We rent complete welding cells to fabrication shops, and I'd like our own arc welding robot in them: a six-axis arm on its own pedestal, with wire feeder and torch fitted. We'd build about 400 a year. It has to reach 2.5 m from its first axis to the wrist and carry 20 kg at the tool face, with the load's centre up to 150 mm in front of the face and 50 mm off to the side. Allow another 10 kg of welding equipment on the elbow, brackets not counted. It should work all round itself and bend over backwards. I want 150°/s from the three main joints and 320°/s from each wrist joint on its own. The wire tip should return to a taught point within 0.1 mm.

Customers are rough with these. The bare arm must be sealed to IP67. If the torch hits a fixture, the arm has to stop. If the controls lose their place, something solid must stop the first joint without breaking a big part. People must be able to free each joint at the robot with the drives off. Units also sit unplugged in our yard for up to six months, and I don't want to calibrate them again afterwards.

We move them by forklift, so keep the whole thing under 850 kg. It gets bolted down within 800 x 850 mm, on floors that are never level, with the arm's foot at least 1 m up. The tool face is ISO 9409-1-40-4-M6. Our 400 V cabinet holds the drives and computer, and connects by one power cable (size 16 B housing) and one 12-pole signal cable. The torch is a water-cooled 500 A type, fed from a wire drum beside the cell. Leave a way for the cell's other cables through the foot of the pedestal.

**Design reasoning**

**Reach and load, turned into joint torques**

1. **Link lengths.** The shoulder stands 175 mm ahead of axis 1, the lower arm is 1,095 mm long, and the wrist lies 1,230 mm along and 175 mm above the elbow axis. Stretched: 175 + 1,095 + √(1,230² + 175²) = 2,512 mm.

2. **Worst loads.** The wrist centre is 85 mm behind the tool face, so the load's centre lies 235 mm ahead of it.
   - Axis 2: 196 N × 2.58 m = 506 Nm from the payload. The lower arm's 69 kg and the forearm's 132 kg, feeder included, add (69 × 0.51 + 132 × 1.40) × 9.81 = 2,158 Nm. With the rest of the 10 kg on the elbow I estimate seven eighths of the rated torque, still to be tested.
   - Axis 3: 196 N × 1.48 m = 290 Nm from the payload. The forearm adds 132 × (1.40 − 1.095) × 9.81 = 395 Nm, which makes 685 of the rated 780 Nm.
   - Axes 4 and 5: 196 N × 0.24 m = 47 Nm. Axis 6: 196 N × 0.05 m = 10 Nm.
   - Pedestal: 10 kNm at the arm's foot and 15 kNm at the floor. Axis 2's peak gives 6.8 kNm; with the arm upright it also pushes the shoulder sideways, by an estimated 4.5 kN at heights of 0.5 and 1.6 m. The rest is allowance.

**Where the motors go**

3. **Wrist motors behind the elbow.** Motors 5 and 6 weigh 3.2 kg each. At the wrist they would cost axis 3 about 6.4 kg × 9.81 × 1.24 m = 78 Nm, a tenth of its rating, and would sit in the spatter. Behind the elbow they even balance a little of the forearm. The price is two long coaxial shafts and coupled wrist axes, which the controller must cancel.

4. **One lower arm, with no parallel link.** A link would put motor 3 at the shoulder, but a parallelogram folds flat before 180° of travel. To bend over backwards I give axis 3 255° of travel. Motor 3 therefore rides in the elbow housing.

5. **Drives.** Axes 1 to 3 use cycloidal reducers whose own bearings carry the arm. The wrist uses gears. Torques assume 80% efficiency and are capped by what the gearing bears.

| Axis | Ratio | Rated / peak, Nm | Motor speed at joint speed |
|---|---|---|---|
| 1 | 138.7 | 1,054 / 2,319 | 4,040 rpm at 175°/s |
| 2 | 147.7 | 3,071 / 6,756 | 4,310 rpm at 175°/s |
| 3 | 134.3 | 780 / 1,716 | 3,920 rpm at 175°/s |
| 4 | 64.2 | 100 / 220 | 3,850 rpm at 360°/s |
| 5 | 60 | 60 / 132 | 3,600 rpm at 360°/s |
| 6 | 60 | 15 / 33 | 5,000 rpm at 500°/s |

   Motors 1 to 3 are rated at 4,500 rpm, the wrist motors at 6,000.

**Stiff near the shoulder, light near the torch**

6. **Iron below, aluminium above.** The base is cast iron; the frame and lower arm are ductile iron. The lower arm is a hollow shell with 7 mm walls and a few core openings, 274 × 153 mm just below mid-length. Even taken as a plain ellipse, axis 2's peak stresses it below 30 MPa. Elbow housing, tube, wrist case and fork are A356, because their weight hangs on axis 2.

7. **Play in the wrist gears.** Spur flanks stay as hardened, so they need backlash to swallow run-out. At axis 5 the spur pair, bevels, spline and motor mesh leave 0.51 + 0.28 + 0.24 + 0.17 = 1.2 mrad. The wire tip is 631 mm from that axis, so it can shift 0.8 mm when the load reverses. Ground flanks would allow closer meshes. As drawn, the wrist keeps this play and needs approach from one side; whether that is enough is for you to say.

**When the controls lose their place**

8. **Axis 1.** A fixed stop could not allow a full ±180°. A 40 mm steel pin hangs from the frame and swings 20° each way, so the base's lug stops it at about 182°. I estimate that it absorbs 4.2 kJ against the arm's 2.7 kJ, bending before the castings suffer. If motor 1 drives on at its 2.3 kNm peak while the pin yields at 8 kNm, it adds up to 4.2 × 2.3 / 8 = 1.2 kJ. That leaves too little in hand for an estimate, so the pin's size has to be worked out exactly before release. Only 4 mm separates it from the base, so a bent pin must be cut out or the frame lifted.

9. **Axes 2 and 3** end on polyurethane dampers. The front one sits on a 225 mm lever: at axis 2's peak 6,756 / 0.225 = 30 kN, taken by a cast abutment and not by its stud. The blow of a moving arm comes on top; damper and abutment have yet to be sized for it.

10. **Torch.** A bought collision mount opens the stop circuit. A phenolic disc insulates the torch from the arm.

**A pedestal for bad floors**

11. The column is 500 mm square in 8 mm sheet. Through its rear window, at the weakest section, 15 kNm gives about 12 MPa. Two 90 mm side holes pass the cell's cables. Four M16 screws level the 720 × 760 mm sole plate before it is anchored. The top is machined after welding, because the arm's base needs a flat seat.

    Two hollow sections cross the column 750 mm above the floor as fork pockets, 150 × 70 mm inside and 270 mm apart between centres; without them a forklift would need a pallet underneath. The truck comes from the left, away from the working-zone switch's rod, and stops short of the hose loop. For the ride the lower arm leans back 30° and the forearm lies level, which makes the unit 3.2 m high. The pedestal's 325 kg balance about axis 1; base and frame, lower arm and forearm add (267 × 0.05 − 69 × 0.08 − 132 × 0.07) / 793 = −0.002 m by estimate. The weight's centre so lies over axis 1, 35 mm behind the column's middle and between the tines.

**Cables that twist and hoses that loop**

12. Twelve motor leads lie free for 1.2 m in the base to take axis 1's twist, then rise through its hollow reducer. The leads of motors 3 to 6 continue in a 35 mm conduit, clamped on each side of axes 2 and 3. The welding hose loops from a post behind the base and climbs the outside of the lower arm to a valve box under the feeder. At axis 2's forward end it bends to about 105 mm, which only a soft sleeve round loose lines tolerates.

13. The connector box at the rear holds both sockets, the resolver board with its battery, and six brake-release buttons in a guard. Its plate draws out 300 mm with the leads plugged in.

**Making 400 a year**

- Castings: sand cast with draft and machining stock, then milled or turned. Load-carrying aluminium gets T6. This volume does not justify permanent dies.
- Gears: 16MnCr5, turned, hobbed and case hardened; on the pinions, necks let the hob run out.
- Trunnions, tool flange and long shafts: quenched and tempered 42CrMo4.
- Pedestal and brackets: laser or plasma cut S235, folded and welded where needed. The fork pockets are bought hollow section, sawn to length.
- Gaskets: laser-cut nitrile.
- Bought: motors, reducers, bearings, bevel gears, seals, feeder, collision mount and torch.

**Assembly and service**

1. Weld the fork pockets into the column's halves, then weld, stress relieve and machine the pedestal; level and anchor it.
2. Fit the centre gear and stop pin to the upturned frame, add base and reducer 1, lay in the motor leads, close the underside, turn the unit over and bolt it down.
3. Add motor 1, reducer 2, motor 2 and the lower arm.
4. Build the elbow, long shafts, nose and tube on a bench; add motors and reducer 3, then join it to the arm.
5. Shim the wrist separately and slide it onto the splines.
6. Run the leads on to the motors, leak-test, fill with oil, and set the turn counters at the gauge holes.
7. Add feeder, hoses and torch.

Oil rooms have plugs for filling and draining.

**Check against the brief**

- Reach 2.5 m: met, 2,512 mm.
- 20 kg with the stated offsets: static torque met by estimate on every axis; acceleration to be tested.
- 10 kg on the elbow: met by estimate, as axis 2's seven eighths include it; feeder and valve box weigh 6.9 kg without the bracket.
- Speeds: met, 175°/s and at least 360°/s singly. Three wrist joints adding up at 320°/s would ask 6,700 rpm of motor 6, so the controller must slow them.
- Working all round and backwards: missed with the welding equipment on; only the bare arm does it, ±180° and −90°. Fully equipped, it bends back to about −77°, where the hose post is in the way, and the hoses restrict axes 1, 4 and 6; how much of the full circle is left is to be tested. A rotary hose guide round axis 1 must replace the post; its room and bends for the full ±180° have to be worked out, and how far forward the lower arm can still come down past it.
- Return within 0.1 mm: to be tested from one side; missed on load reversal, at 0.8 mm from axis 5 alone. The lapped bevels by themselves leave 0.28 mrad × 631 mm = 0.18 mm, so a cure takes play-free reducers in the wrist, dearer and heavier: do you want them, or is approach from one side enough?
- IP67: to be tested. Unplugged in your yard, both sockets need sealing caps, which aren't in the model yet.
- Torch collision and axis 1 stop: provided; the stop pin's size has yet to be worked out exactly, and both are to be tested.
- Freeing joints: met, with one button per joint; they need the cabinet's key-switched 24 V. Freed, axis 2 or 3 can drop the arm, so it must be propped or slung first; a warning plate at the buttons is still missing from the model.
- Six months unplugged: to be tested; I estimate 13 months of battery.
- Under 850 kg: not shown yet. I estimate 450 + 325 + 18 = 793 kg as drawn for the bare arm, the pedestal and the welding equipment, which is close to the limit; the weights must be added up piece by piece, with hoses and additions. The hose guide and any heavier wrist reducers share the 850 − 793 = 57 kg left.
- Moving by forklift: met by estimate, with two fork pockets and the weight's centre between them; the ride is to be tested.
- Floor area and levelling: met, 720 × 760 mm on four screws.
- Foot at least 1 m up: met, 1,130 mm.
- Tool face, torch, wire supply and cable passage: met, with four M6 on a 40 mm circle, a water-cooled 500 A torch, a 12 mm wire liner and two 90 mm holes.
- One power and one signal cable: met for the arm itself, missed for the welding equipment: the torch's collision contact, the coolant flow switch and the working-zone switch each need a further lead to the cabinet. These must run through the power socket instead. Of the 12 poles in its 24 V module the brakes take 3, the collision contact 2, the flow switch 3 and the working-zone switch 2, 10 in all. The leads' sealed inlets into the base have to be worked out.
- 400 a year: the processes suit it, but capacity isn't shown; foundry, machining and assembly hours have to be worked out.

I have yet to put the hose guide, the socket caps, the warning plate and the three leads' way through their inlets to the power socket into the model that follows, and won't release it before all four are in and the stop pin and dampers are sized. The wrist gears wait for your answer.

design.py (build123d, millimetres) builds the pieces and their assembly, and ends with product, the parts list, where each made piece names the folder of its shop programs. Its other words: bodies: what moves as one, the first standing still; joins: how the copies of a body hold; joints: a tree, each at 0 in the pose drawn; stops: copies that meet at the end of a range; loops: pins that close a linkage; couples: gears, screws, belts and cables; followers: pushed along until they touch; cables: drawn only; order: each copy with the way it comes from, and how far; show: about six seconds of the product at work; stands: false if it is held, hung or bolted down; mounted: what a wall, door or bench holds; pushed: stays until it is moved on; carries: the load of its use; yearly: how many are made in a year; spec: the ratings, loads, sizes and flows of such a product; drives: what moves each axis; tools: tool points with their payload. Part 1 of 6:

FILE: design.py
"""Six-axis welding arm, 20 kg payload and 2.5 m reach, on its pedestal with wire feeder and torch."""
from bisect import bisect
from collections import namedtuple
from functools import cache
from itertools import accumulate
from math import acos, atan2, copysign, cos, degrees, hypot, pi, radians, sin, sqrt, tan

from build123d import *


# ---------------------------------------------------------------- axes; x forward, y to the robot's left
MOUNT_Z = 1130
SHOULDER_X, SHOULDER_Z = 175, 495
ARM_LENGTH, ELBOW_OFFSET, TUBE_REACH, FLANGE_X = 1095, 175, 1230, 85
POSE = {1: 0, 2: -22, 3: -13, 4: 0, 5: 30, 6: 0}
RANGE = {1: (-180, 180), 2: (-90, 150), 3: (-180, 75), 4: (-400, 400), 5: (-120, 120), 6: (-400, 400)}
SPEED = {1: 175, 2: 175, 3: 175, 4: 360, 5: 360, 6: 500}

# ---------------------------------------------------------------- shop practice
DRAFT, STOCK, LEAD_IN, TOOLING_D = 1.5, 3, 0.5, 6.5
GASKET, SQUEEZED = 1, 0.8
PRESS, SPLINE_PRESS, END_FLOAT = 0.08, 0.03, 0.3
SHIM, NIP = 0.5, 0.04  # shims, chosen from 0.3 to 0.7 at assembly, set each bevel and mitre gear, the tilt bearings' preload, and the nip on paired outer rings
SLIP, SPIGOT_PLAY, TIGHT = 0.04, 0.1, 0.006  # TIGHT: k5 seats for the bearings' inner rings
DRILL_POINT, HSS_POINT = 140, 118  # carbide drills, and the large ones
PITCH = {3: 0.5, 4: 0.7, 5: 0.8, 6: 1, 8: 1.25, 10: 1.5, 12: 1.75, 16: 2, 20: 2.5}
CLEAR = {3: 3.4, 4: 4.5, 5: 5.5, 6: 6.6, 8: 9, 10: 11, 12: 13.5, 16: 17.5, 20: 22}
HEAD = {3: 5.5, 4: 7, 5: 8.5, 6: 10, 8: 13, 10: 16, 12: 18, 16: 24, 20: 30}
KEY_SEAT = {4: (2.5, 1.8), 5: (3, 2.3), 6: (3.5, 2.8), 8: (4, 3.3), 10: (5, 3.3)}  # DIN 6885: width, depth in shaft and hub
KEY_HEIGHT = {4: 4, 5: 5, 6: 6, 8: 7, 10: 8}
DOWEL, DIAMOND_PRESS, DIAMOND_PLAY = (6, 16), 0.016, 0.03  # a diamond pin has a p6 shank, and play at its head
PLATE_EDGE, EDGE_BREAK = 1, 0.4  # chamfers on the cut edges of the pedestal's plates, and of sheet pieces too long to tumble

# ---------------------------------------------------------------- pedestal
PEDESTAL_X = 35
SOLE, FOOT, TOP = (720, 760, 25), (590, 560, 25), (630, 530, 28)
TOP_X, TOP_STOCK, PAD_D, PAD_T = -20, 2, 70, 20
ARM_RELIEF_Y, ARM_RELIEF = -185, (170, 26)  # a bevel on the top plate's front edge, where the lower arm hangs past it
TOP_TOOLING_XY, TOOLING_RECESS = [(x, y) for x in (150, -150) for y in (130, -130)], (12, 7)  # holes for the fixture, whose screws lie sunk under the facing cut
COLUMN_W, COLUMN_T, COLUMN_R = 500, 8, 16
COLUMN_Z = SOLE[2] + PAD_T + FOOT[2]
COLUMN_H = MOUNT_Z - TOP[2] - COLUMN_Z
FORK_POCKET, FORK_POCKET_XZ = (160, 80, 5), (135, 680)  # a hollow section's width, height and wall, then its middle in each half of the column
SIDE_HOLE, FRONT_HOLE, REAR_WINDOW = (90, 90), (80, 880), (260, 160, 110)  # sizes, then the centre's height
SPARE_HOLE_D, SPARE_HOLE_XY = 12, [(x, FRONT_HOLE[1] + z) for x in (-45, 45) for z in (-105, 105)]
WHISKER_Z, WHISKER_FOOT, WHISKER_L, WHISKER_LEAN, WHISKER_BEND = 40, 90, 1580, (2.2, 4), 60
POST_X, POST_Y, POST_W, POST_H, POST_T, POST_R = -420, -237, 110, 500, 8, 10  # the post stands beside the connector plate, which draws out past it
POST_FOOT, POST_FOOT_X = (280, 136, 20), -375
FLOW_SWITCH_XY, FLOW_SWITCH_Z = [(-385, POST_Y - 20), (-385, POST_Y + 20)], (-64, -194, -249)  # its body's top, its head's top and bottom, under the post's foot

# ---------------------------------------------------------------- base
BASE_R, BASE_TOP_R, BASE_H, BASE_SEAT_Z, BASE_WALL = 246, 217, 134, 140, 8
BASE_FRONT, BASE_HALF, BASE_REAR, BASE_BOX_HALF, BASE_HOOD_Z = 300, 256, -290, 212, 184
LUG_Z = 22
BASE_TOOLING_XY = [(x, y) for x in (140, -140) for y in (140, -140)]  # holes for the fixture
STOP_BLOCK_R, STOP_BLOCK_SPREAD = 199, 7  # seats and threads for blocks that shorten axis 1's range
BASE_MARK_BOSS = (20, 40, 6)  # inside, under the gauge hole, from the reducer's ring to the wall
BASE_LUG_X, BASE_LUG_HALF, BASE_LUG_Z, STOP_TRACK_R = -194, (20, 32), 162, 246  # the lug's halves at its top and its root
SIDE_FOOT_X, GUSSET_T = (-208, -92), 12
DRAIN_X, DRAIN_Z, DRAIN_HOLE_D, DRAIN_PIPE = 213.5, 95, 23, (17, 60)
BASE_BOLT_XY = [(-175, 232), (-175, -232), (-125, 232), (-125, -232), (268, 17), (268, -17)]  # the first two have guide sleeves
SLEEVE_D, SLEEVE_IN = 25, 6
BASE_MOUTH_D, BUTTRESS_X, BOTTOM_D, BOTTOM_T, BOTTOM_Z = 444, 200, 474, 2, 6
EARTH_YZ, BONDING_YZ = (200, 24), (187, 112)
PANEL_Z, BASE_COVER, PANEL, PANEL_WINDOW = 112, (404, 136, 82), (352, 98, 4), (322, 70)
BOARD_T, STANDOFF_H, SWITCH_H = 1.6, 10, 5
BRAKE_BOARD, BRAKE_BOARD_X, BUTTON_PITCH, BUTTON_HOLE = (104, 64), 104, 24, 15
MEASURING_BOARD, MEASURING_BOARD_X, PILLAR_H = (150, 64), -60, 55
POWER_SOCKET_X, POWER_SOCKET_HOLE, SIGNAL_SOCKET_X, SOCKET_HOLE, SOCKET_DEPTH = -102, (86, 35), -18, 36, 16  # the cut-out of a size 16 B housing
RESOLVER_PLUG_XY = [(x, -23) for x in range(-55, 56, 22)]
LINK_PLUG_XY, BATTERY_PLUG_XY, BRAKE_PLUG_XY = (-20, 23), (50, 23), (0, -24)
BATTERY_X, BATTERY_XY = 33, [(0, 29), (0, -29)]
GUARD, GUARD_WINDOW, GUARD_XY = (104, 62, 8), (72, 44), [(-44, 0), (44, 0)]

# ---------------------------------------------------------------- motors, reducers and gears
Motor = namedtuple("Motor", "side length spigot circle screw flange shaft reach key end_screw torque")
MOTOR = {1: Motor(142, 265, 130, 165, 10, 14, 24, 50, 8, 8, 9.5), 2: Motor(180, 262, 114.3, 200, 12, 18, 32, 58, 10, 8, 26),
         3: Motor(130, 205, 110, 145, 8, 12, 22, 50, 6, 6, 7.7), 4: Motor(70, 170, 60, 75, 5, 8, 14, 30, 5, 4, 2)}  # 4 also drives 5 and 6
Reducer = namedtuple("Reducer", "flange_d flange_t spigot_d spigot_t case_r case_screw case_count carrier_d output_z rear_z screw_r screw pilot_d pins")
REDUCER = {1: Reducer(372, 18, 320, 62, 173, 12, 16, 272, 42, -68, 121, 12, 272, 52),
           2: Reducer(330, 64, 270, 18, 150, 12, 16, 240, 74, -22, 100, 12, 150, 40),
           3: Reducer(222, 50, 180, 18, 100, 8, 12, 162, 58, -15, 68, 10, 100, 40)}
CARRIER_ANGLES = {1: range(15, 360, 30), 2: [75, 90, 105, *range(195, 346, 15)], 3: [-22, 0, 22, 158, 180, 202, 250, 270, 290]}
CRANK_ANGLES, CRANK_D, CRANK_L, MOTOR_SHOULDER = (90, 210, 330), 24, 60, 5
# Teeth are thinner than half their pitch by their backlash. The spur gears' flanks stay as hardened, so each has 0.04 to 0.08 mm of it, for the 0.1 mm by which a quench leaves a wheel out of round
LOOSE, SLIDING, LAPPED = 0.04, 0.015, 0.01
Gear = namedtuple("Gear", "module teeth shift backlash", defaults=[0, LOOSE])
PINION = {1: Gear(2, 24, 0, 2 * LOOSE), 2: Gear(1.5, 18, 0, 1.5 * LOOSE), 3: Gear(1, 18), 4: Gear(1, 13, 0.3), 5: Gear(1, 16, 0.3)}  # 5 also drives 6
PINION_SPAN = {1: (71, 95), 2: (77, 91), 3: (68, 82), 4: (51, 63)}  # teeth, from the motor's face
PINION_SCREW_Z = {1: 85, 2: 91, 3: 82, 4: 63}
UNDERCUT_D, UNDERCUT_W = {1: 32.5, 2: 40.5, 3: 29, 4: 20}, 5  # just over the keyways' corners
CRANK_GEAR = {1: Gear(1.5, 40), 2: Gear(1.5, 66), 3: Gear(1, 60)}
CENTRE_WHEEL, CENTRE_SUN = Gear(2, 96), Gear(1.5, 60)
SHAFT_WHEEL, IDLER_WHEEL = Gear(1, 80, -0.3), Gear(1, 99, -0.3)
IDLER_PINION, TUBE_WHEEL = Gear(1.25, 14, 0.4, 1.25 * LOOSE), Gear(1.25, 118, -0.4, 1.25 * LOOSE)
DRIVE_GEAR, DRIVEN_GEAR = Gear(1.5, 26, 0, 1.5 * LOOSE), Gear(1.5, 52, 0, 1.5 * LOOSE)
BEVEL_PINION, BEVEL_WHEEL, MITRE = Gear(2, 12, 0.4, LAPPED), Gear(2, 72, -0.4, LAPPED), Gear(2.5, 16, 0, LAPPED)
OUTER_SPLINE, INNER_SPLINE, MITRE_SPLINE = Gear(0.5, 42, 0, SLIDING), Gear(0.5, 22, 0, SLIDING), Gear(0.5, 32, 0, LAPPED)


def centres(a, b):
    return a.module * (a.teeth + b.teeth) / 2


def tip_d(gear):
    return gear.module * (gear.teeth + 2 + 2 * gear.shift)


# ---------------------------------------------------------------- turning frame
DRUM_R, DRUM_TOP, DRUM_WALL = 160, 300, 11
DRUM_Z = BASE_SEAT_Z + REDUCER[1].output_z
DRUM_MOUTH_D, CARRIER_SEAL_D = 212, 221
MOTOR_1_X, MOTOR_1_Z = -centres(PINION[1], CENTRE_WHEEL), 315
SHOULDER_R, SHOULDER_HALF, MOTOR_2_Y = 190, 48, 66
STOP_PIN_X, STOP_PIN_Z, STOP_PIN_D, STOP_BOSS_HALF, PIVOT_Z = 214, 245, 40, 57, 295
PIVOT, STOP_PIN_ENDS, STOP_PIN_SWING = (16, 90), (-18, 157), 20
STOP_SLOT = (2 * (PIVOT_Z - STOP_PIN_Z) * tan(radians(STOP_PIN_SWING)) + STOP_PIN_D / cos(radians(STOP_PIN_SWING)), STOP_PIN_D + 1, 76)
DAMPER_D, DAMPER_H = 36, 26
SHOULDER_DAMPER_XY = [(-68, -136)]
FRONT_DAMPER, FRONT_DAMPER_R, FRONT_DAMPER_Y = (50, 20, 10), 225, -87  # diameter, height and stud; it stands plumb under axis 2, where the arm's lug meets it squarely
HOSE_ARM_XY = [(-20, 120), (-70, 120)]
FRAME_TOOLING_XY = [(107, 146), (114, 132), (-107, 146), (-114, 132), (-107, -146), (-114, -132)]  # holes for the fixture
CABLE_SLEEVE_D, CABLE_SLEEVE_BORE, CABLE_SLEEVE_TOP, SLEEVE_GROOVE_Z = 66, 56, 327, (20, 225)
CENTRE_BEARING_Z = 262
HOSE_D, CLAMP, CLAMP_SCREW_X, FRAME_CLAMP_Y = 50, (96, 40, 66), 37, -169
CONDUIT_D, LINER_D = 35, 12  # the harness's conduit and the welding wire's liner run with the hose
HOSE_WAY, LINER_WAY, CONDUIT_WAY = (0, 33), (22, 61), {"frame": (0, 97), "lower arm": (-63, 33)}  # (x, z) in a clamp
HARNESS_CLAMP, HARNESS_CLAMP_XY = (58, 30, 44), [(-23, 0), (23, 0)]

# ---------------------------------------------------------------- lower arm; rows: height, rear, front, outer, inner, fullness, parting
ARM_PARTING, ARM_WALL, HUB_R, HEAD_R = -172, 7, 155, 112
ARM_ROWS = [(z, -half, half, outer, inner, (6, 3.4), ARM_PARTING) for z, half, outer, inner in [
    (-HUB_R, HUB_R, -238, -128), (60, 154, -240, -128), (160, 150, -243, -126), (270, 146, -246, -80), (480, 137, -249, -96),
    (700, 128, -250, -118), (930, 118, -250, -134), (1040, 113, -249, -148), (ARM_LENGTH + HEAD_R, HEAD_R, -248, -149)]]
ARM_WINDOWS, ARM_WINDOW = (465, 715), (68, 92)
ARM_GATE_Z, ARM_GATE_X = ARM_ROWS[4][:2]
HUB_STEP_Y, HUB_SEAT_Y, HEAD_SEAT_Y = -180, -150, -168
ARM_CLAMP_X, ARM_CLAMP_Y, ARM_CLAMP_Z = 35, -252, (195, 820)
ARM_LUG_Y, ARM_LUG_ANGLE = -61, RANGE[2][1] - 90  # its face is radial, and hangs plumb at the end of axis 2's range
ELBOW_DAMPER_R, ELBOW_DAMPER_ANGLE, ELBOW_DAMPER_Y, ABUTMENT_H = 142, 32, -132, 24
CORE_HOLE_D, CORE_HOLES, GROMMET_DEPTH, GROMMET_HEAD = 50, [(-70, -80, 290), (-50, -129, 880)], 14, 3
ARM_SCREW_Y, ARM_SCREW_XZ = -88, [(x, 385) for x in (-28, 0, 28)]
BUFFER, BUFFER_XYZ = (44, 44, 12), (141.5, -178, 335)
ARM_TOOLING_XY = [(20, z) for z in ARM_WINDOWS] + [(x, z + 15) for x, _, z in CORE_HOLES]  # holes for the fixture

# ---------------------------------------------------------------- elbow housing; x along the tube, from axis 3
ELBOW_WALL, ELBOW_SEAT_Y, MOTOR_3_Y, MOTOR_BOX_Y = 8, -85, 12, 205
FEED_RIB_D, FEED_RIB_XZ = 30, [(-135, 45), (-90, -96), (45, -111), (45, 106)]  # half-round ribs inside the motor box
BAY_REAR, BAY_RIGHT, BAY_LEFT, BAY_BOTTOM, BAY_TOP = -150, -102, 125, 114, 322
ELBOW_MARK_Z, ELBOW_MARK_BOSS = 150, (16, 4)  # the gauge hole, and diameter and height of the boss behind it
REAR_COVER_H, MOTOR_COVER_H = 84, 44
CASE_R, CASE_RISE, NOSE_X, NOSE_END, NOSE_R = 102, 44, 150, 310, 82
NOSE_REGISTER = (161, 20)  # turned in one chucking with the front bearing seat; bored jaws grip it for the rear one, which so runs true within 0.02 mm, or 0.7 arcmin
STOP_LUG_ANGLE, STOP_LUG_D = 37.5, 50
ELBOW_ENTRY, ENTRY_D, CONDUIT_HOLDER = (99, 60, -56), 42, (62, 8, 45)  # the holder's flange, its thickness, and the length
ELBOW_CLAMP_XYZ, CLAMP_PILLAR_H = (99, 110, 35), 120
APRON_XZ, APRON_GAP = [(-90, 270), (0, 270)], 3
WRIST_MOTOR_X, MOTOR_WALL_X, PLATE_X, PLATE_T = {4: 12, 5: 37, 6: 23}, 62, 105, 15
IDLER_HUB, IDLER_KEY_X, NOSE_GRIP = 24, 74, 14
CHAMBER_D, IDLER_ROOM_D = 164, 106
IDLER_SEAT_D = (20 + 2 * TIGHT, 25 + 2 * TIGHT)  # m5, for the small pinion's heavy side load
IDLER_Z = centres(IDLER_PINION, TUBE_WHEEL)
WRIST_MOTOR_YZ = {4: (centres(PINION[4], IDLER_WHEEL), IDLER_Z), 5: (-centres(PINION[5], SHAFT_WHEEL), 0), 6: (centres(PINION[5], SHAFT_WHEEL), 0)}
WHEEL_6_X, WHEEL_5_X, WHEEL_W, TUBE_WHEEL_X = 75, 89, 10, 130
FEEDER_PAD_Z, BRACKET_T, BRACKET_R, BRACKET_Y = 332, 4, 5, -109
FEEDER_PAD_X, FEEDER_PAD_Y = (-95, 15), (-50, 70)
FEEDER_PAD_XY = [(x, y) for x in FEEDER_PAD_X for y in FEEDER_PAD_Y]
FEEDER_X, FEEDER_Y, FEEDER_Z = (-268, 30), (-20, 200), (362, 618)
FEEDER_FOOT_XY = [(x, y) for x in (FEEDER_X[0] - 16, FEEDER_X[1] + 16) for y in (6, 125)]
FEEDER_PILLAR_H = FEEDER_Z[0] - FEEDER_PAD_Z - BRACKET_T
VALVE_BOX_XY = [(-205, 175), (-140, 175)]

# ---------------------------------------------------------------- tube
TUBE_REAR, TUBE_THREAD, TUBE_NUT_X, TUBE_BEARING_X, TUBE_SEAL_X = 143, (150, 166), 153, (169, 270), 298
NUT_SCREW_R, NUT_SLIT_X = 51, (5, 6)
TUBE_COLLAR_X, TUBE_COLLAR_D, TUBE_ROOT_D, TUBE_NECK_D, TUBE_FLANGE_D, TUBE_END = 312, 150, 118, 86, 132, 1000
TUBE_WALL, TUBE_SPIGOT_D, TUBE_PILOT_D, TUBE_RELIEF_D, TUBE_FLANGE_GRIP = 8, 86, 84, 96, 15
CUP_SHRINK = 0.09  # S7 seats, which still grip the tapered cups when the aluminium is 40 K warmer
SEAL_RING_D, SEAL_RING_BORE = 115, 104
HUB_SEAL, REAR_SEAL, FRONT_SEAL = (32, 47, 7), (18, 24, 3), (16, 24, 3)  # they run on the gears' hard, ground hubs
REAR_SEAL_X, CUP_PLUG = WHEEL_5_X + 11, (14, 5)

# ---------------------------------------------------------------- wrist; x from the wrist centre
WRIST_REAR, WRIST_SEAM = TUBE_END - TUBE_REACH, -110
WRIST_HALF_W, WRIST_HALF_H, WRIST_GRIP, SIDE_COVER_T, NOSE_RING_X = 109, 82, 19, 5, 71
CHEEK_R, CHEEK_IN, CHEEK_OUT, THROAT_X, CHEEK_BORE = 94, 38, 110, -90, 152
WRIST_PAD, WRIST_PAD_SCREW = (72, 52, 3), (-165, 110.2, 13)
TILT_R, TILT_HALF, TILT_FACE_X = 80, 35, 62
SHORT_SHAFT_Y = centres(DRIVE_GEAR, DRIVEN_GEAR)
TRUNNION_D, TRUNNION_SPIGOT_D, TILT_BEARING_Y, BEVEL_WEB_Y = 65, 44, 47, (72, 82)
TRUNNION_ANGLES, TRUNNION_SCREW_R = (55, 90, 125, 235, 270, 305), 26.5
TRUNNION_TRACK_Y, FLANGE_TRACK_X = (40, 49), (61, 70)  # hardened bands under the lips of the wrist's outer seals
BUSH_D, BUSH_PRESS = 92, 0.06
DRIVE_5_X, DRIVE_6_X, DRIVE_W = -146, -130, 14
SHORT_SHAFT_END, SHORT_BEARING_W, SHORT_KEY_X, END_WASHER_T, RETAINER_T = -152, 22, -124, 3, 3
MITRE_NOSE, MITRE_BACK, SPINDLE_SHOULDER_X, COVER_BEARING_Y, COVER_GROOVE_Y = 15, 31, 55, 96, 101.5
MITRE_SPACER_Y, CROSS_MITRE_END, SPINDLE_MITRE_END = (MITRE_BACK + 7, 46), 50.5, MITRE_BACK + 2
OUTER_SOCKET, INNER_SOCKET, QUILL_NECK, HOLLOW_SHAFT_BORE, FRONT_SEAL_X = 22, 20, 6, 16, -141
GUIDE_BUSH = (12.2, 17, 14)  # bore, seat and length
OUTER_SOCKET_X, INNER_SOCKET_X = (108, -172), (76, -147)  # where the sockets begin, in the elbow and in the wrist
HOLLOW_SHAFT_X = (OUTER_SOCKET_X[0] + 1, TUBE_REACH + OUTER_SOCKET_X[1] + OUTER_SOCKET - 1)
CENTRAL_SHAFT_X = (INNER_SOCKET_X[0] + 1, TUBE_REACH + INNER_SOCKET_X[1] + INNER_SOCKET - 1)

# ---------------------------------------------------------------- torch; x from the wrist centre
ADAPTER_END, INSULATOR_END, MOUNT_END, HOLDER_END = 160, 180, 265, 283
HOLDER_ANGLE, HOLDER_LENGTH, HOLDER_W, HOLDER_T = 45, 128, 36, 20
TORCH_X, TORCH_Z, TORCH_ANGLE, NECK_BEND, NECK_R, NECK_D, STICK_OUT = 462, 93, 27, 30, 60, 17, 12
ADAPTER_FLOOR_X, INSULATOR_BORE, INSULATOR_SEAT_X, WASHER_T = 97, 70, 170, 1.6
INSERT_D, INSERT_L, TORCH_DOWEL = 10, 12, (4, 12)


# ================================================================ places
def polar(r, angle):
    return r * cos(radians(angle)), r * sin(radians(angle))


def up(z, x=0, y=0):
    return Pos(x, y, z)


def down(z, x=0, y=0):
    return Plane((x, y, z), (1, 0, 0), (0, 0, -1)).location


def front(x, y=0, z=0):
    return Plane((x, y, z), (0, 1, 0), (1, 0, 0)).location


def rear(x, y=0, z=0):
    return Plane((x, y, z), (0, -1, 0), (-1, 0, 0)).location


def left(y, x=0, z=0):
    return Plane((x, y, z), (1, 0, 0), (0, 1, 0)).location


def right(y, x=0, z=0):
    return Plane((x, y, z), (1, 0, 0), (0, -1, 0)).location


def spots(face, points):
    return [face * Pos(*point) for point in points]


def ring(face, r, angles):
    return spots(face, [polar(r, angle) for angle in angles])


def evenly(count):
    return [(k + 0.5) * 360 / count for k in range(count)]


def corners(x, y):
    return [(x, y), (-x, y), (-x, -y), (x, -y)]


def lifted(places, height):
    return [place * up(height) for place in places]


def meshing(driver, follower, bearing, phase=0):
    """The follower's turn that puts its teeth in the driver's gaps; bearing: where it lies, seen from the driver."""
    return bearing + 180 + (180 + (bearing - phase) * driver.teeth) / follower.teeth


BASE = up(MOUNT_Z)
ARM = BASE * Pos(SHOULDER_X, 0, SHOULDER_Z) * Rot(0, POSE[2], 0)
ELBOW = ARM * up(ARM_LENGTH) * Rot(0, POSE[3], 0)
TUBE = ELBOW * up(ELBOW_OFFSET)
WRIST = TUBE * Pos(TUBE_REACH, 0, 0)
TILT = WRIST * Rot(0, POSE[5], 0)
TORCH = Pos(TORCH_X, 0, TORCH_Z) * Rot(0, TORCH_ANGLE, 0)
HOLDER = Pos(HOLDER_END, 0, 0) * Rot(0, -HOLDER_ANGLE, 0)
HUB_FACE_Y, HEAD_FACE_Y = -SHOULDER_HALF - REDUCER[2].output_z, ELBOW_SEAT_Y - REDUCER[3].output_z
REDUCER_SEAT = {1: up(BASE_SEAT_Z), 2: right(-SHOULDER_HALF, SHOULDER_X, SHOULDER_Z), 3: right(ELBOW_SEAT_Y)}
MOTOR_SEAT = {1: up(MOTOR_1_Z, MOTOR_1_X) * Rot(0, 0, 90), 2: left(MOTOR_2_Y, SHOULDER_X, SHOULDER_Z) * Rot(0, 0, 180), 3: left(MOTOR_3_Y) * Rot(0, 0, 180),
              **{axis: rear(WRIST_MOTOR_X[axis], y, z + ELBOW_OFFSET) for axis, (y, z) in WRIST_MOTOR_YZ.items()}}
BASE_COVER_SEAT = rear(BASE_REAR, 0, PANEL_Z)
PANEL_SEAT = BASE_COVER_SEAT * up(BASE_COVER[2] + SQUEEZED)
REAR_COVER_SEAT = rear(BAY_REAR, (BAY_LEFT + BAY_RIGHT) / 2, (BAY_TOP + BAY_BOTTOM) / 2)
MOTOR_COVER_SEAT = left(MOTOR_BOX_Y)
FRONT_DAMPER_SEAT = front(SHOULDER_X - FRONT_DAMPER[1], FRONT_DAMPER_Y, SHOULDER_Z - FRONT_DAMPER_R)
FRAME_CLAMP_SEAT = right(FRAME_CLAMP_Y, -20, 262) * Rot(0, 0, 90)
POST_CLAMP_SEAT = left(POST_Y + POST_W / 2, POST_X - 72, POST_H - 40)
ARM_CLAMP_SEATS = [right(ARM_CLAMP_Y, ARM_CLAMP_X, z) for z in ARM_CLAMP_Z]
ELBOW_CLAMP_SEAT = front(*ELBOW_CLAMP_XYZ) * Rot(0, 0, 90)
HOSE_ARM_CORNER, HOSE_ARM_CLAMP = (-88, 162), Pos(-78, 0) * Rot(0, 0, -55)
HARNESS_CLAMP_SEATS = [up(BOTTOM_Z - SQUEEZED, 0, 160) * Rot(0, 0, 90),
                       right(HOSE_ARM_CORNER[1] + POST_R, HOSE_ARM_CORNER[0], MOTOR_1_Z + POST_T + POST_R) * HOSE_ARM_CLAMP]
DRAIN_PORT = front((REDUCER[1].spigot_d - SPIGOT_PLAY) / 2, 0, DRAIN_Z)
ARM_SCREW_SEATS = [left(ARM_SCREW_Y, *xz) for xz in ARM_SCREW_XZ]
APRON_SEATS = spots(right(BRACKET_Y + BRACKET_T + APRON_GAP), APRON_XZ)
ELBOW_TOOLING = [*(rear(WRIST_MOTOR_X[5] + 2, *yz) for yz in ((108, 160), (106, 292), (-82, 294))), left(-40, -110, 80), *(left(BAY_LEFT, *xz) for xz in APRON_XZ),
                 up(BAY_TOP, -130, -80), down(BAY_BOTTOM, -130, -80), up(BAY_TOP, -40, 80), down(-117, -40, 80)]  # holes for the fixture, closed by taper plugs
FORK_TOOLING_XZ = [(-84, 56), (-84, -56)]  # holes for the fixture, in solid metal
WRIST_PAD_SEATS = [side(way * WRIST_PAD_SCREW[1], WRIST_PAD_SCREW[0], k * WRIST_PAD_SCREW[2]) * Rot(0, -2, 0) for side, way in ((left, 1), (right, -1)) for k in (-1, 1)]
WHISKER_SEAT = right(-TOP[1] / 2, -140, -TOP[2] / 2)
WHISKER_SOCKET = left(WHISKER_FOOT, 0, WHISKER_Z) * Rot(WHISKER_LEAN[0], -WHISKER_LEAN[1], 0)
FLOW_SWITCH_GLAND = down(FLOW_SWITCH_Z[2], -60)
FEEDER_OUTLET = front(FEEDER_X[1], 40, 490)
WIRE_INLET = rear(FEEDER_X[0], 40, 490)
FEEDER_INLETS = [rear(FEEDER_X[0], y, z) for y, z in ((50, 410), (95, 400), (152, 400), (100, 460))]  # welding current, gas, air, control
WATER_PORTS = [front(FEEDER_X[1], y, 430) for y in (100, 152)]

# hole patterns that two pieces share
ANCHOR_XY, FOOT_BOLT_XY = corners(SOLE[0] / 2 - 40, SOLE[1] / 2 - 40), corners(FOOT[0] / 2 - 23, FOOT[1] / 2 - 32)
POST_SCREW_XY = [(POST_FOOT_X + 90 + x, POST_Y + 20 + y) for x, y in corners(30, 30)]
WHISKER_SCREW_XY = [(-22, 0), (22, 0)]
BASE_COVER_XY, BOTTOM_XY = corners(192, 42), [polar(230, a) for a in evenly(16)]
PANEL_XY = corners(168, 41) + corners(56, 42)
POWER_SOCKET_XY, SOCKET_XY = corners(51.5, 16), corners(19, 19)
BUTTON_XY = [(k * BUTTON_PITCH, y) for y in (11, -11) for k in (-1, 0, 1)]
BRAKE_BOARD_XY, MEASURING_BOARD_XY = (corners(w / 2 - 5, h / 2 - 5) for w, h in (BRAKE_BOARD, MEASURING_BOARD))
REAR_COVER_XY = corners(70, 95)
MOTOR_COVER_XY = [(-100, -98), (60, -98), (87, 70), (-20, 103), (-127, -10)]
CONDUIT_HOLDER_XY = corners(24, 24)
CLAMP_XY = [(-CLAMP_SCREW_X, 0), (CLAMP_SCREW_X, 0)]
NOSE_XY = [(side * y, z) for y, z in [(46, -79), (91, -8), (89, 60), (57, 115)] for side in (1, -1)]
NOSE_DOWEL_XY = [(92, 26), (-92, 26)]
PLATE_XY, PLATE_DOWEL_XY = [polar(69, a) for a in (35, 145, 230, 310)], [polar(69, a) for a in (205, 335)]
TUBE_WHEEL_XY, TUBE_FLANGE_XY = [polar(35.5, a) for a in evenly(8)], [polar(56, a) for a in evenly(6)]
TUBE_WHEEL_DOWEL_XY, TUBE_FLANGE_DOWEL_XY = [(35.5, 0)], [(56, 0)]
WRIST_XY = corners(60, 69)
WRIST_DOWEL_XY, RETAINER_XY, NUT_SCREW_XY = [(84, 60), (-84, -60)], corners(SHORT_SHAFT_Y, 25), [polar(NUT_SCREW_R, a) for a in (0, 120, 240)]
SIDE_COVER_XY, NOSE_RING_XY = [polar(83, a) for a in evenly(6)], [polar(30, a) for a in evenly(6)]
TRUNNION_XY = [polar(TRUNNION_SCREW_R, a) for a in TRUNNION_ANGLES]
TOOL_XY, TOOL_DOWEL_XY = [polar(20, a) for a in evenly(4)], [(0, 20)]  # ISO 9409-1-40-4-M6
INSULATOR_XY, MOUNT_XY = [polar(50, a) for a in (0, 90, 180, 270)], [polar(52, a) for a in evenly(4)]
HOLDER_HUB_XY, HOLDER_ROOT_XY = [polar(28, a) for a in evenly(4)], [(0, -4), (0, 12)]
TORCH_LUG_XY = [(HOLDER_LENGTH - 12, 0), (HOLDER_LENGTH - 32, 0)]
ADAPTER_DOWEL_XY, MOUNT_DOWEL_XY, HUB_DOWEL_XY, ROOT_DOWEL_XY = [polar(52, 25)], [polar(52, 205)], [(28, 0)], [(0, -14), (0, 22)]
LUG_DOWEL_XY = [(HOLDER_LENGTH - 6, 11), (HOLDER_LENGTH - 38, -11)]
CABLE_SLEEVE_XY = [(0, 40), (0, -40)]
FRAME_PLUGS = [left(DRUM_R + 2, 20, CENTRE_BEARING_Z), left(30, SHOULDER_X, SHOULDER_Z - 132), left(30, SHOULDER_X, SHOULDER_Z + 132), up(DRUM_TOP + 2, 21, 100)]  # the first sets reducer 1's level, the last fills it; reducer 2's oil stands 70 below the third, which leaves it room to expand
BREATHER_SEAT = up(ELBOW_OFFSET + CASE_R + CASE_RISE - 2, 125)
ELBOW_PLUGS = [down(78, 134, 20), right(-CASE_R + 2, 118, ELBOW_OFFSET + 8), front(110, -56), down(-114, 0, -56)]  # drain and level of the wrist gears, then two for reducer 3
WRIST_PLUGS = [up(WRIST_HALF_H - 4, -135), down(-WRIST_HALF_H + 4, -135)]  # the wrist takes 1.6 litres of oil, which leaves it room to expand

# ================================================================ machined features; each cuts the part in hand and notes its sizes
FEATURES = []
BELOW, ABOVE = (Align.CENTER, Align.CENTER, Align.MAX), (Align.CENTER, Align.CENTER, Align.MIN)


def note(kind, **sizes):
    FEATURES.append({"kind": kind, **sizes})


def point_length(d, point=0):
    return d / 2 / tan(radians((point or (DRILL_POINT if d < 24 else HSS_POINT)) / 2))


def sink(places, *wall):
    """Round holes with this (r, z) wall."""
    hole = Solid.revolve(Plane.XZ * Face(Wire.make_polygon([(0, wall[0][1]), *wall])), 360, Axis.Z)
    add([place * hole for place in places], mode=Mode.SUBTRACT, clean=False)


def face_off(place, width, height, stock=8):
    """A flat face, over a rectangle."""
    with Locations(place):
        Box(width, height, stock, align=ABOVE, mode=Mode.SUBTRACT)
    note("face", places=[place], width=width, height=height, stock=stock)


def seat(places, d, stock=STOCK + 1, cored=0, plunged=False):
    """A round flat seat: a spot face, or a counterbore if the stock is deep. Small ones are plunged with a flat drill."""
    sink(places, (d / 2, stock), (d / 2, 0), (0, 0))
    note("seat", places=places, d=d, stock=stock, cored=cored, plunged=plunged or d <= 25)


def bore(places, d, depth, cored=0, fit=True, ramp=0):
    """A flat-bottomed bore; one that fits has a lead-in, or a 30 degree ramp of that depth for an O-ring. cored: the hole that is there before."""
    mouth = [(d / 2 + (ramp * tan(radians(30)) or LEAD_IN), 0), (d / 2, -(ramp or LEAD_IN))] if fit else [(d / 2, 0)]
    sink(places, *mouth, (d / 2, -depth), (0, -depth))
    note("bore", places=places, d=d, depth=depth, cored=cored, fit=fit, ramp=ramp)


def line_bored(place, d, depth):
    """Finishes rough bores that must be in line, in one pass."""
    sink([place], (d / 2, 0), (d / 2, -depth), (0, -depth))
    note("line_bore", places=[place], d=d, depth=depth)


def drilled(places, d, depth, finished_d=0, finished_depth=0, point=0):
    mouth = [(finished_d / 2, 0), (finished_d / 2, -finished_depth)] if finished_d else []
    sink(places, *mouth, (d / 2, -finished_depth), (d / 2, -depth), (0, -depth - point_length(d, point)))
    note("drill", places=places, d=d, depth=depth)


def reamed(places, d, depth, point=0):
    drilled(places, d - 0.15, depth + 0.6, d, depth + 0.5, point)
    note("ream", places=places, d=d, depth=depth)


def zero_mark(place):
    """One of two gauge holes that line up across a joint at its zero, where the turn counter is set"""
    reamed([place], 4, 6)


def torch_dowel_holes(places):
    reamed(places, TORCH_DOWEL[0], TORCH_DOWEL[1] / 2)


def tapped(places, d, depth, fine=0):
    pitch = fine or PITCH[d]
    drilled(places, d - pitch, depth + 2 * pitch, d, depth)
    note("tap", places=places, d=d, depth=depth, fine=fine)


def screw_holes(places, size, grip, sunk=0):
    """Clearance holes under screw heads that bear at places, counterbored if sunk."""
    if sunk:
        seat(places, HEAD[size] + (2 if size > 6 else 1), sunk)
    drilled(places, CLEAR[size], grip + 1)


def spot_faced_holes(places, size, grip, stock=STOCK):
    """The same in a casting, drilled from its joint face."""
    drilled([place * down(-grip) for place in places], CLEAR[size], grip + stock)
    seat(places, HEAD[size] + (3 if size > 6 else 2), stock)


def pierced(places, d, depth):
    """Plain holes in a bought or sheet part."""
    with Locations(*places):
        Cylinder(d / 2, depth, align=BELOW, mode=Mode.SUBTRACT)


def fettled(place, length, d, stock):
    """The flat that a cutter leaves where it takes off a gate."""
    with BuildSketch(Plane(place)) as sweep:
        SlotCenterToCenter(length, d)
    extrude(sweep.sketch, stock, mode=Mode.SUBTRACT)
    note("fettle", places=[place], length=length, d=d, stock=stock)


def slotted(place, length, width, depth):
    """A milled slot along X."""
    with BuildSketch(Plane(place)) as slot:
        SlotOverall(length, width)
    extrude(slot.sketch, -depth, mode=Mode.SUBTRACT)
    note("slot", places=[place], length=length, width=width, depth=depth)


def bevelled(place, length, depth):
    """A bevel of 30 degrees on the edge that runs along Y, with the cutter's run-out at its end; the metal lies toward -X."""
    width = depth * tan(radians(30))
    extrude(place * right(0) * Face(Wire.make_polygon([(0, 0), (-width, 0), (0, -depth)])), length / 2, both=True, mode=Mode.SUBTRACT)
    sink([place * Pos(0, length / 2)], (width, 0), (0, -depth))
    note("bevel", places=[place], length=length, depth=depth)


def keyseat(d, z, width, length):
    """A DIN 6885 keyseat on the +X side of a shaft along Z."""
    place = Plane((d / 2, 0, z), (0, 0, 1), (1, 0, 0))
    with BuildSketch(place) as slot:
        SlotOverall(length, width)
    extrude(slot.sketch, -KEY_SEAT[width][0], mode=Mode.SUBTRACT)
    note("keyseat", places=[place.location], width=width, length=length, depth=KEY_SEAT[width][0])


def keyway(d, width, z0, z1):
    reach = d / 2 + KEY_SEAT[width][1]
    with Locations(up(z0, reach / 2)):
        Box(reach, width, z1 - z0, align=ABOVE, mode=Mode.SUBTRACT)
    note("keyway", width=width, reach=reach, z0=z0, z1=z1)


def undercut(bore_d, d, z0, z1):
    """A groove in a blind bore, in which the slotting tool runs out."""
    rod(d, z0, z1, Mode.SUBTRACT)
    note("undercut", bore_d=bore_d, d=d, z0=z0, z1=z1)


def stepped(z, *steps, inside=False, edge=LEAD_IN):
    """The (r, z) outline of steps (d, up to z) or (d, up to z, d there), with the outer edges chamfered."""
    line, way = [], -1 if inside else 1
    for k, (d, end, *cone) in enumerate(steps):
        r0, r1 = d / 2, (cone or [d])[0] / 2
        before = way * (r0 - steps[k - 1][-1 if len(steps[k - 1]) > 2 else 0] / 2) if k else 2 * edge
        after = way * (r1 - steps[k + 1][0] / 2) if k + 1 < len(steps) else 2 * edge
        line += [(r0 - way * edge, z), (r0, z + edge)] if before > edge and d else [(r0, z)]
        line += [(r1, end - edge), (r1 - way * edge, end)] if after > edge and d else [(r1, end)]
        z = end
    return [point for k, point in enumerate(line) if not k or point != line[k - 1]]


def spun(points, place=Pos(), mode=Mode.ADD, rounds=()):
    """A solid of revolution about Z; rounds: (index of a corner, radius)."""
    with BuildSketch() as outline:
        add(Face(Wire.make_polygon(points)))
        for index, radius in rounds:
            fillet(outline.vertices().sort_by_distance((*points[index], 0))[0], radius)
    add(place * Solid.revolve(Plane.XZ * outline.face(), 360, Axis.Z), mode=mode)


def turned(z, outside, inside=(), edge=LEAD_IN):
    """A turned body from z upward; a bore step of diameter 0 is solid."""
    outer = stepped(z, *outside, edge=edge)
    inner = stepped(z, *(inside or [(0, outside[-1][1])]), inside=True, edge=edge)
    spun(outer + inner[::-1])
    note("turn", outer=outer, inner=inner)


def flank(gear):
    """Root radius, and three points (radius, half the tooth's angle) of a 20 degree involute."""
    module, teeth, shift, play = gear
    pitch = module * teeth / 2
    base, tip, root = pitch * cos(radians(20)), pitch + module * (1 + shift), pitch - module * (1.25 - shift)
    involute = lambda r: degrees(tan(acos(base / r)) - acos(base / r))
    thick, low = module * (pi / 2 + 2 * shift * tan(radians(20))) - play, max(base, root)
    return root, [(r, degrees(thick / 2 / pitch) + involute(pitch) - involute(r)) for r in (low, low + 0.4 * (tip - low), tip)]


def gear_face(gear):
    (root, points), edges, step = flank(gear), [], 360 / gear.teeth
    for k in range(gear.teeth):
        rise, fall = ([polar(r, k * step + way * half) for r, half in points] for way in (-1, 1))
        toe, heel, following = (polar(root, k * step + a) for a in (-points[0][1], points[0][1], step - points[0][1]))
        edges += [Edge.make_three_point_arc(*rise), Edge.make_line(rise[2], fall[2]), Edge.make_three_point_arc(*fall[::-1]), Edge.make_line(heel, following)]
        if points[0][0] > root:
            edges += [Edge.make_line(toe, rise[0]), Edge.make_line(fall[0], heel)]
    return Face(Wire(edges))


def toothed(blank, gear, z0, z1):
    """Leaves only teeth of the blank's rim between z0 and z1."""
    root, points = flank(gear)
    rise, fall = ([polar(r, way * half) for r, half in [(root - 0.2, points[0][1]), *points]] for way in (-1, 1))
    crest = Wire.make_polygon([rise[3], (tip_d(gear), 0), fall[3]], close=False)
    foot = Wire.make_polygon([fall[1], fall[0], rise[0], rise[1]], close=False)
    outline = Face(Wire([Edge.make_three_point_arc(*rise[1:]), *crest.edges(), Edge.make_three_point_arc(*fall[:0:-1]), *foot.edges()]))
    tooth = (Rot(0, 0, 180) * blank.solid()) & (up(z0) * Solid.extrude(outline, (0, 0, z1 - z0)))
    spun([(root, z0), (tip_d(gear), z0), (tip_d(gear), z1), (root, z1)], mode=Mode.SUBTRACT)
    with PolarLocations(0, gear.teeth):
        add(tooth)
    note("hob", gear=gear, z0=z0, z1=z1)


def splined(gear, z0, z1, pressed=False):
    """Broaches the socket for a splined shaft: one that slides, or one that is tight on the major diameter."""
    _, ((low, wide), (middle, mean), (tip, narrow)) = flank(gear._replace(backlash=-gear.backlash))
    side = [(low, wide), (middle, mean), (tip + (-SPLINE_PRESS / 2 if pressed else 0.2 * gear.module), narrow)]
    outline = [polar(r, 360 * k / gear.teeth + way * half) for k in range(gear.teeth) for way in (-1, 1) for r, half in side[::-way]]
    extrude(up(z0) * Face(Wire.make_polygon(outline)), z1 - z0, dir=(0, 0, 1), mode=Mode.SUBTRACT)
    note("spline", outline=outline, z0=z0, z1=z1)


def socket_d(spline):
    return spline.module * (spline.teeth - 1)


# ================================================================ cast forms
def rounded_outline(*points):
    """A polygon of (x, y, corner radius)."""
    with BuildSketch() as outline:
        Polygon(*[point[:2] for point in points], align=None)
        for x, y, radius in points:
            if radius:
                fillet(outline.vertices().sort_by_distance((x, y, 0))[0], radius)
    return outline.face()


def oblong(x0, x1, y0, y1, r):
    return rounded_outline((x0, y0, r), (x1, y0, r), (x1, y1, r), (x0, y1, r))


def disc(d, x=0, y=0):
    return Pos(x, y) * Face(Wire.make_circle(d / 2))


def stadium(r, rise):
    with BuildSketch() as outline:
        with Locations((0, rise / 2)):
            SlotCenterToCenter(rise, 2 * r, rotation=90)
    return outline.face()


def drafted(outline, place, height, r=0, draft=DRAFT):
    """An outline raised from place with draft, its far edge rounded."""
    with BuildPart() as lump:
        extrude(outline if outline.normal_at().Z > 0 else -outline, height, taper=draft)
        if r:
            fillet(lump.faces().sort_by(Axis.Z)[-1].edges(), r)
    return place * lump.solid()


def slab(outline, y0, y1, r0, r1):
    """An (x, z) outline drafted both ways from the parting at y = 0."""
    return drafted(outline, right(0), -y0, r0).fuse(drafted(outline, right(0), y1, r1).mirror(Plane.XZ))


def notch(place, outward, r, height, draft):
    """A notch in a wall that leads down to a screw."""
    return drafted(stadium(r, 40), place * Rot(0, 0, degrees(atan2(-outward.X, outward.Y))), height, draft=-draft)


def blend(part, lump, r, mode=Mode.ADD):
    """Adds a lump to a casting, or takes it out, with a fillet where they meet."""
    add(lump, mode=mode)
    fillet(part.edges(Select.NEW), r)


def section(x, y0, y1, z0, z1, fullness, mid, slope):
    """A drafted superellipse across X, widest at mid."""
    y, half, edges = (y0 + y1) / 2, (y1 - y0) / 2, []
    for high, power in zip((z1 - mid, z0 - mid), fullness):
        lean = min(slope * abs(high), 0.6 * half)
        turns = [k * pi / 400 for k in range(401)]
        rise = [abs(sin(t)) ** (2 / power) if 0 < k < 400 else 0 for k, t in enumerate(turns)]
        fine = [Vector(x, y + (half - lean * r) * copysign(abs(cos(t)) ** (2 / power), cos(t)), mid + high * r) for t, r in zip(turns, rise)]
        run = [0, *accumulate((b - a).length for a, b in zip(fine, fine[1:]))]
        marks = [(bisect(run, s := run[-1] * k / 12) - 1, s) for k in range(1, 12)]
        points = [fine[0], *(fine[i] + (fine[i + 1] - fine[i]) * ((s - run[i]) / (run[i + 1] - run[i])) for i, s in marks), fine[-1]]
        ways = [Vector(0, -lean, way * high).normalized() * (run[-1] / 12) for way in (1, -1)]
        edges.append(Edge.make_spline(points, ways, parameters=list(range(13)), scale=False))
    return Wire(edges)


def barrel_end(row, depth):
    """Rows that close an end as a barrel about Z."""
    x, y0, y1, z0, z1, fullness, mid = row
    shares = [(f, 1 - (1 - f) ** 4 * 1.3) for f in (0.12, 0.2, 0.3, 0.4, 0.5, 0.6, 0.7, 0.8, 0.87, 0.93, 0.97, 0.99, 1)]
    return [(x + depth * (1 - sqrt(1 - f * f)), y0 * f, y1 * f, mid + (z0 - mid) * g, mid + (z1 - mid) * g, fullness, mid) for f, g in shares]

def even_rows(rows, count=48):
    """Rows at even steps on monotone curves through the given ones."""
    flat = [(*r[:5], *r[5], r[6]) for r in rows]
    steps = [hypot(b[0] - a[0], max(abs(v - u) for u, v in zip(a[1:5], b[1:5]))) for a, b in zip(flat, flat[1:])]
    rates = [[(v - u) / h for u, v in zip(a, b)] for a, b, h in zip(flat, flat[1:], steps)]
    slopes = [rates[0], *([2 * p * q / (p + q) if p * q > 0 else 0 for p, q in zip(a, b)] for a, b in zip(rates, rates[1:])), rates[-1]]
    out = []
    for i in range(count):
        s, k = i * sum(steps) / (count - 1), 0
        while k < len(steps) - 1 and s > steps[k]:
            s, k = s - steps[k], k + 1
        t, h = s / steps[k], steps[k]
        r = [(1 + 2 * t) * (1 - t) ** 2 * a + t * (1 - t) ** 2 * h * p + t * t * (3 - 2 * t) * b + t * t * (t - 1) * h * q
             for a, b, p, q in zip(flat[k], flat[k + 1], slopes[k], slopes[k + 1])]
        out.append((*r[:5], (r[5], r[6]), r[7]))
    return out


def limb(rows, wall=0):
    """A smooth limb along Z with a barrel at each end; with a wall, the room inside it."""
    rows = [(x, y0 + wall, y1 - wall, z0 + wall, z1 - wall, *rest) for x, y0, y1, z0, z1, *rest in rows]
    first, last = (rows[0][0] + wall, *rows[0][1:]), (rows[-1][0] - wall, *rows[-1][1:])
    rows = even_rows(barrel_end(first, first[2]) + rows[1:-1] + barrel_end(last, -last[2])[::-1])
    near = [(rows[max(k - 1, 0)], rows[min(k + 1, len(rows) - 1)]) for k in range(len(rows))]
    steep = [min(hypot(1, (b[2] - a[2]) / (b[0] - a[0])), 4) for a, b in near]
    return Solid.make_loft([Plane.ZX * section(*row, tan(radians(2 * DRAFT)) * s) for row, s in zip(rows, steep)])


# ================================================================ castings; each has a skin and a room, as cast
@cache
def base_skin():
    floor = up(-STOCK)
    with BuildPart() as skin:
        spun([(0, -STOCK), (BASE_R, -STOCK), (BASE_TOP_R, BASE_H), (0, BASE_H)], Rot(0, 0, 180), rounds=[(2, 14)])
        blend(skin, drafted(oblong(BASE_REAR - STOCK, 0, -BASE_BOX_HALF, BASE_BOX_HALF, 16), floor, BASE_H - 14, 10), 10)
        blend(skin, drafted(oblong(BASE_REAR - 2 * STOCK, -220, -BASE_BOX_HALF - 4, BASE_BOX_HALF + 4, 14), floor, BASE_HOOD_Z + STOCK, 5, 1.2), 6)
        with BuildPart(mode=Mode.PRIVATE) as buttress:
            loft([floor * oblong(150, BASE_FRONT, -54, 54, 10), up(26) * oblong(150, BASE_FRONT - 2, -53, 53, 10), up(BASE_H - 4) * oblong(150, 244, -47, 47, 10)], ruled=True)
        blend(skin, buttress.part, 10)
        add(drafted(oblong(212, 330, -38, 38, 14), down(BASE_H + 6), BASE_H + 6 - LUG_Z - STOCK, 6, 2), mode=Mode.SUBTRACT)
        blend(skin, drafted(oblong(*SIDE_FOOT_X, -BASE_HALF, BASE_HALF, 6), floor, LUG_Z + 2 * STOCK, 3), 5)
        for x in (SIDE_FOOT_X[0] + 9, SIDE_FOOT_X[1] - 9):
            loft([up(LUG_Z) * centred(GUSSET_T, 2 * BASE_HALF - 8, 4, x), up(BASE_H - 26) * centred(GUSSET_T - 4, 2 * BASE_BOX_HALF - 2, 3, x)])
        add(drafted(oblong(BASE_FRONT - 20, BASE_FRONT + 4, -36, 36, 4), floor, 12, 2))
        loft([up(z) * oblong(-280, x, -BASE_BOX_HALF - y, BASE_BOX_HALF + y, 8) for z, x, y in ((-STOCK, -193, 3), (BASE_H - 30, -196, 0.5), (BASE_HOOD_Z - 4, -225, -1.5))], ruled=True)  # the hood's slope
        add(drafted(disc(2 * STOP_TRACK_R), up(BASE_H), BASE_HOOD_Z, draft=-DRAFT), mode=Mode.SUBTRACT)
        loft([up(z) * oblong(-STOP_TRACK_R - 14, x, -half, half, 4) for z, x, half in zip((BASE_LUG_Z, BASE_H - 8), (BASE_LUG_X - 1, BASE_LUG_X), BASE_LUG_HALF)])
        add(drafted(disc(REDUCER[1].flange_d + 8), up(BASE_H - 2), BASE_SEAT_Z + STOCK - BASE_H + 2, draft=10))
    return skin.part


@cache
def base_room():
    deck_z, inner_r = BASE_SEAT_Z - 32, BASE_R - BASE_WALL
    throat_r = REDUCER[1].spigot_d / 2 - STOCK
    with BuildPart() as room:
        spun([(0, -STOCK), (BASE_MOUTH_D / 2, -STOCK), (BASE_MOUTH_D / 2, 14), (inner_r - 5, 22), (BASE_TOP_R - BASE_WALL + 2, BASE_H - BASE_WALL), (192, BASE_H - BASE_WALL),
              (188, deck_z), (throat_r, deck_z), (throat_r, BASE_SEAT_Z + STOCK), (0, BASE_SEAT_Z + STOCK)], rounds=[(4, 6), (6, 4)])
        add(drafted(oblong(BUTTRESS_X, BASE_FRONT, -52, 52, 14), up(-10), BASE_H + 10), mode=Mode.SUBTRACT)
        extrude(up(14) * oblong(BASE_REAR + 16, -120, -BASE_BOX_HALF + 14, BASE_BOX_HALF - 14, 10), BASE_H - 42)
        with BuildPart(mode=Mode.PRIVATE) as hood:
            extrude(BASE_COVER_SEAT * up(12) * oblong(-180, 180, -54, 56, 12), -66)
            extrude(up(BASE_H - 2 * BASE_WALL) * disc(2 * (STOP_TRACK_R + BASE_WALL + 2)), BASE_H, mode=Mode.SUBTRACT)
        add(hood.part)
        extrude(up(deck_z - 4) * oblong(-STOP_TRACK_R - 14, -184, -48, 48, 10), BASE_H, mode=Mode.SUBTRACT)  # solid metal under the lug
        extrude([up(8) * disc(14, *xy) for xy in BOTTOM_XY], 13, mode=Mode.SUBTRACT)
        extrude([up(deck_z - 5) * kidney(STOP_BLOCK_R + 2, a, 2 * STOP_BLOCK_SPREAD, 36) for a in evenly(4)], 29, dir=(0, 0, 1), mode=Mode.SUBTRACT)
        add(drafted(centred(*BASE_MARK_BOSS[:2], 4), down(BASE_H, 0, STOP_BLOCK_R), BASE_WALL + BASE_MARK_BOSS[2], 2), mode=Mode.SUBTRACT)  # keeps the gauge hole blind
    return room.part


def make_base():
    unit, bolts = REDUCER[1], spots(up(LUG_Z), BASE_BOLT_XY)
    blocks = [a + side * STOP_BLOCK_SPREAD for a in evenly(4) for side in (-1, 1)]
    with BuildPart() as base:
        add(base_skin())
        add(base_room(), mode=Mode.SUBTRACT)
        face_off(down(0), 612, 520, STOCK)
        seat([down(BOTTOM_Z)], BOTTOM_D + 2, BOTTOM_Z + 0.5, 2 * BUTTRESS_X)
        tapped(spots(down(BOTTOM_Z), BOTTOM_XY), 5, 9)
        reamed([down(0, *xy) for xy in BASE_BOLT_XY[:2]], SLEEVE_D, SLEEVE_IN)
        seat([REDUCER_SEAT[1]], unit.flange_d + 12, STOCK, unit.spigot_d - 2 * STOCK)
        bore([REDUCER_SEAT[1]], unit.spigot_d, 34, unit.spigot_d - 2 * STOCK)
        tapped(ring(REDUCER_SEAT[1], unit.case_r, evenly(unit.case_count)), unit.case_screw, 22)
        seat(bolts, 32, 8)
        drilled(spots(up(BASE_H), BASE_TOOLING_XY), TOOLING_D, 33)
        tapped(spots(up(BASE_H), BASE_TOOLING_XY), 8, 12, fine=1)  # taper plugs close the fixture's holes
        seat(ring(up(BASE_H - 5), STOP_BLOCK_R + 10, blocks), 36, 6)
        tapped(ring(up(BASE_H - 5), STOP_BLOCK_R, blocks), 10, 14)
        drilled([front(DRAIN_X + 1, 0, DRAIN_Z)], DRAIN_HOLE_D, 14)
        zero_mark(up(BASE_H, 0, STOP_BLOCK_R))
        drilled(bolts, CLEAR[16], LUG_Z + 1)
        face_off(rear(BASE_REAR, 0, BASE_HOOD_Z / 2), 440, BASE_HOOD_Z + 8, 2 * STOCK)
        tapped(spots(BASE_COVER_SEAT, BASE_COVER_XY) + [rear(BASE_REAR, *BONDING_YZ)], 5, 11)
        tapped([rear(BASE_REAR, *EARTH_YZ)], 8, 13)
    return base.part


def shoulder_outline():
    with BuildSketch() as outline:
        add(disc(2 * SHOULDER_R, SHOULDER_X, SHOULDER_Z))
        add(rounded_outline((50, STOP_PIN_Z + 5, 20), (266, STOP_PIN_Z + 5, 60), (350, 450, 0), (50, 450, 0)))
        fillet([v for v in outline.vertices() if 330 < v.Y < 445], 60)
    return outline.face()


@cache
def frame_skin():
    half, hub = MOTOR[1].side / 2 + 3, left(0, SHOULDER_X, SHOULDER_Z)
    with BuildPart() as skin:
        spun([(0, DRUM_Z - 8), (DRUM_R, DRUM_Z - 8), (DRUM_R, DRUM_TOP), (0, DRUM_TOP + 11)], Rot(0, 0, 180), rounds=[(2, 16)])
        blend(skin, slab(shoulder_outline(), -SHOULDER_HALF + 2, SHOULDER_HALF, 12, 12), 10)
        blend(skin, drafted(disc(344), right(SHOULDER_HALF + 1, SHOULDER_X, SHOULDER_Z), 25, 10, 8), 3, Mode.SUBTRACT)
        blend(skin, drafted(disc(236), hub, MOTOR_2_Y + STOCK, draft=3), 10)
        blend(skin, drafted(disc(REDUCER[2].flange_d + 6), right(0, SHOULDER_X, SHOULDER_Z), SHOULDER_HALF + STOCK), 3)
        blend(skin, slab(rounded_outline((-150, 215, 10), (50, 215, 10), (50, MOTOR_1_Z + 5, 6), (MOTOR_1_X - half - 2, MOTOR_1_Z + 5, 6), (MOTOR_1_X - half - 2, 275, 20)), -half, half, 3, 3), 10)
        add([slab(oblong(x0, x1, 280, MOTOR_1_Z + 6, 10), -158, 158, 4, 4) for x0, x1 in ((-94, -45), (45, 91))])
        add(slab(oblong(-123, -60, 279, MOTOR_1_Z - 6, 10), -157, 157, 4, 4))
        add(drafted(oblong(60, 123, -MOTOR_1_Z - 5, -281, 10), left(0), 157, 4))
        add(drafted(oblong(-88, -2, -MOTOR_1_Z - 6, -272, 10), left(0), 140, 4))
        blend(skin, drafted(oblong(-52, 52, -24, 24, 12), FRAME_CLAMP_SEAT * up(FRAME_CLAMP_Y), STOCK - FRAME_CLAMP_Y, 3), 6)
        add([drafted(disc(40), plug * up(-20), 20 + STOCK, 3, 5) for plug in FRAME_PLUGS[:3]])
        add(slab(rounded_outline((130, STOP_PIN_Z - STOCK, 8), (270, STOP_PIN_Z - STOCK, 16), (300, 316, 12), (130, 316, 20)), -STOP_BOSS_HALF, STOP_BOSS_HALF, 5, 5))
        x, y, z = FRONT_DAMPER_SEAT.position
        add(drafted(rounded_outline((95, z - 62, 8), (x + 2 * STOCK, z - 34, 8), (x + 2 * STOCK, z + 36, 8), (95, z + 36, 8)), right(0), FRONT_DAMPER[0] / 2 + 2 - y, 3))  # the front damper's abutment
        add(drafted(rounded_outline((-42, 300, 8), (70, 300, 8), (70, 560, 8), (6, 560, 8), (-42, 400, 60)), right(0), SHOULDER_HALF - 4, 4))  # the web behind the shoulder
        add(slab(oblong(SHOULDER_X - 14, SHOULDER_X + 14, SHOULDER_Z + SHOULDER_R - 8, SHOULDER_Z + SHOULDER_R + 20, 6), -12, 12, 2, 2))
    return skin.part


def harness_niche():
    """The room in the web where the harness leaves its sleeve."""
    return slab(rounded_outline((-60, MOTOR_1_Z + 6, 6), (38, MOTOR_1_Z + 6, 6), (38, 355, 20), (5, 395, 20), (-60, 395, 6)), -CABLE_SLEEVE_D / 2 - 3, CABLE_SLEEVE_D / 2, 3, 3)


def stop_slot_core():
    return centred(STOP_SLOT[1] - 2 * STOCK, STOP_SLOT[0] - 2 * STOCK, 16)
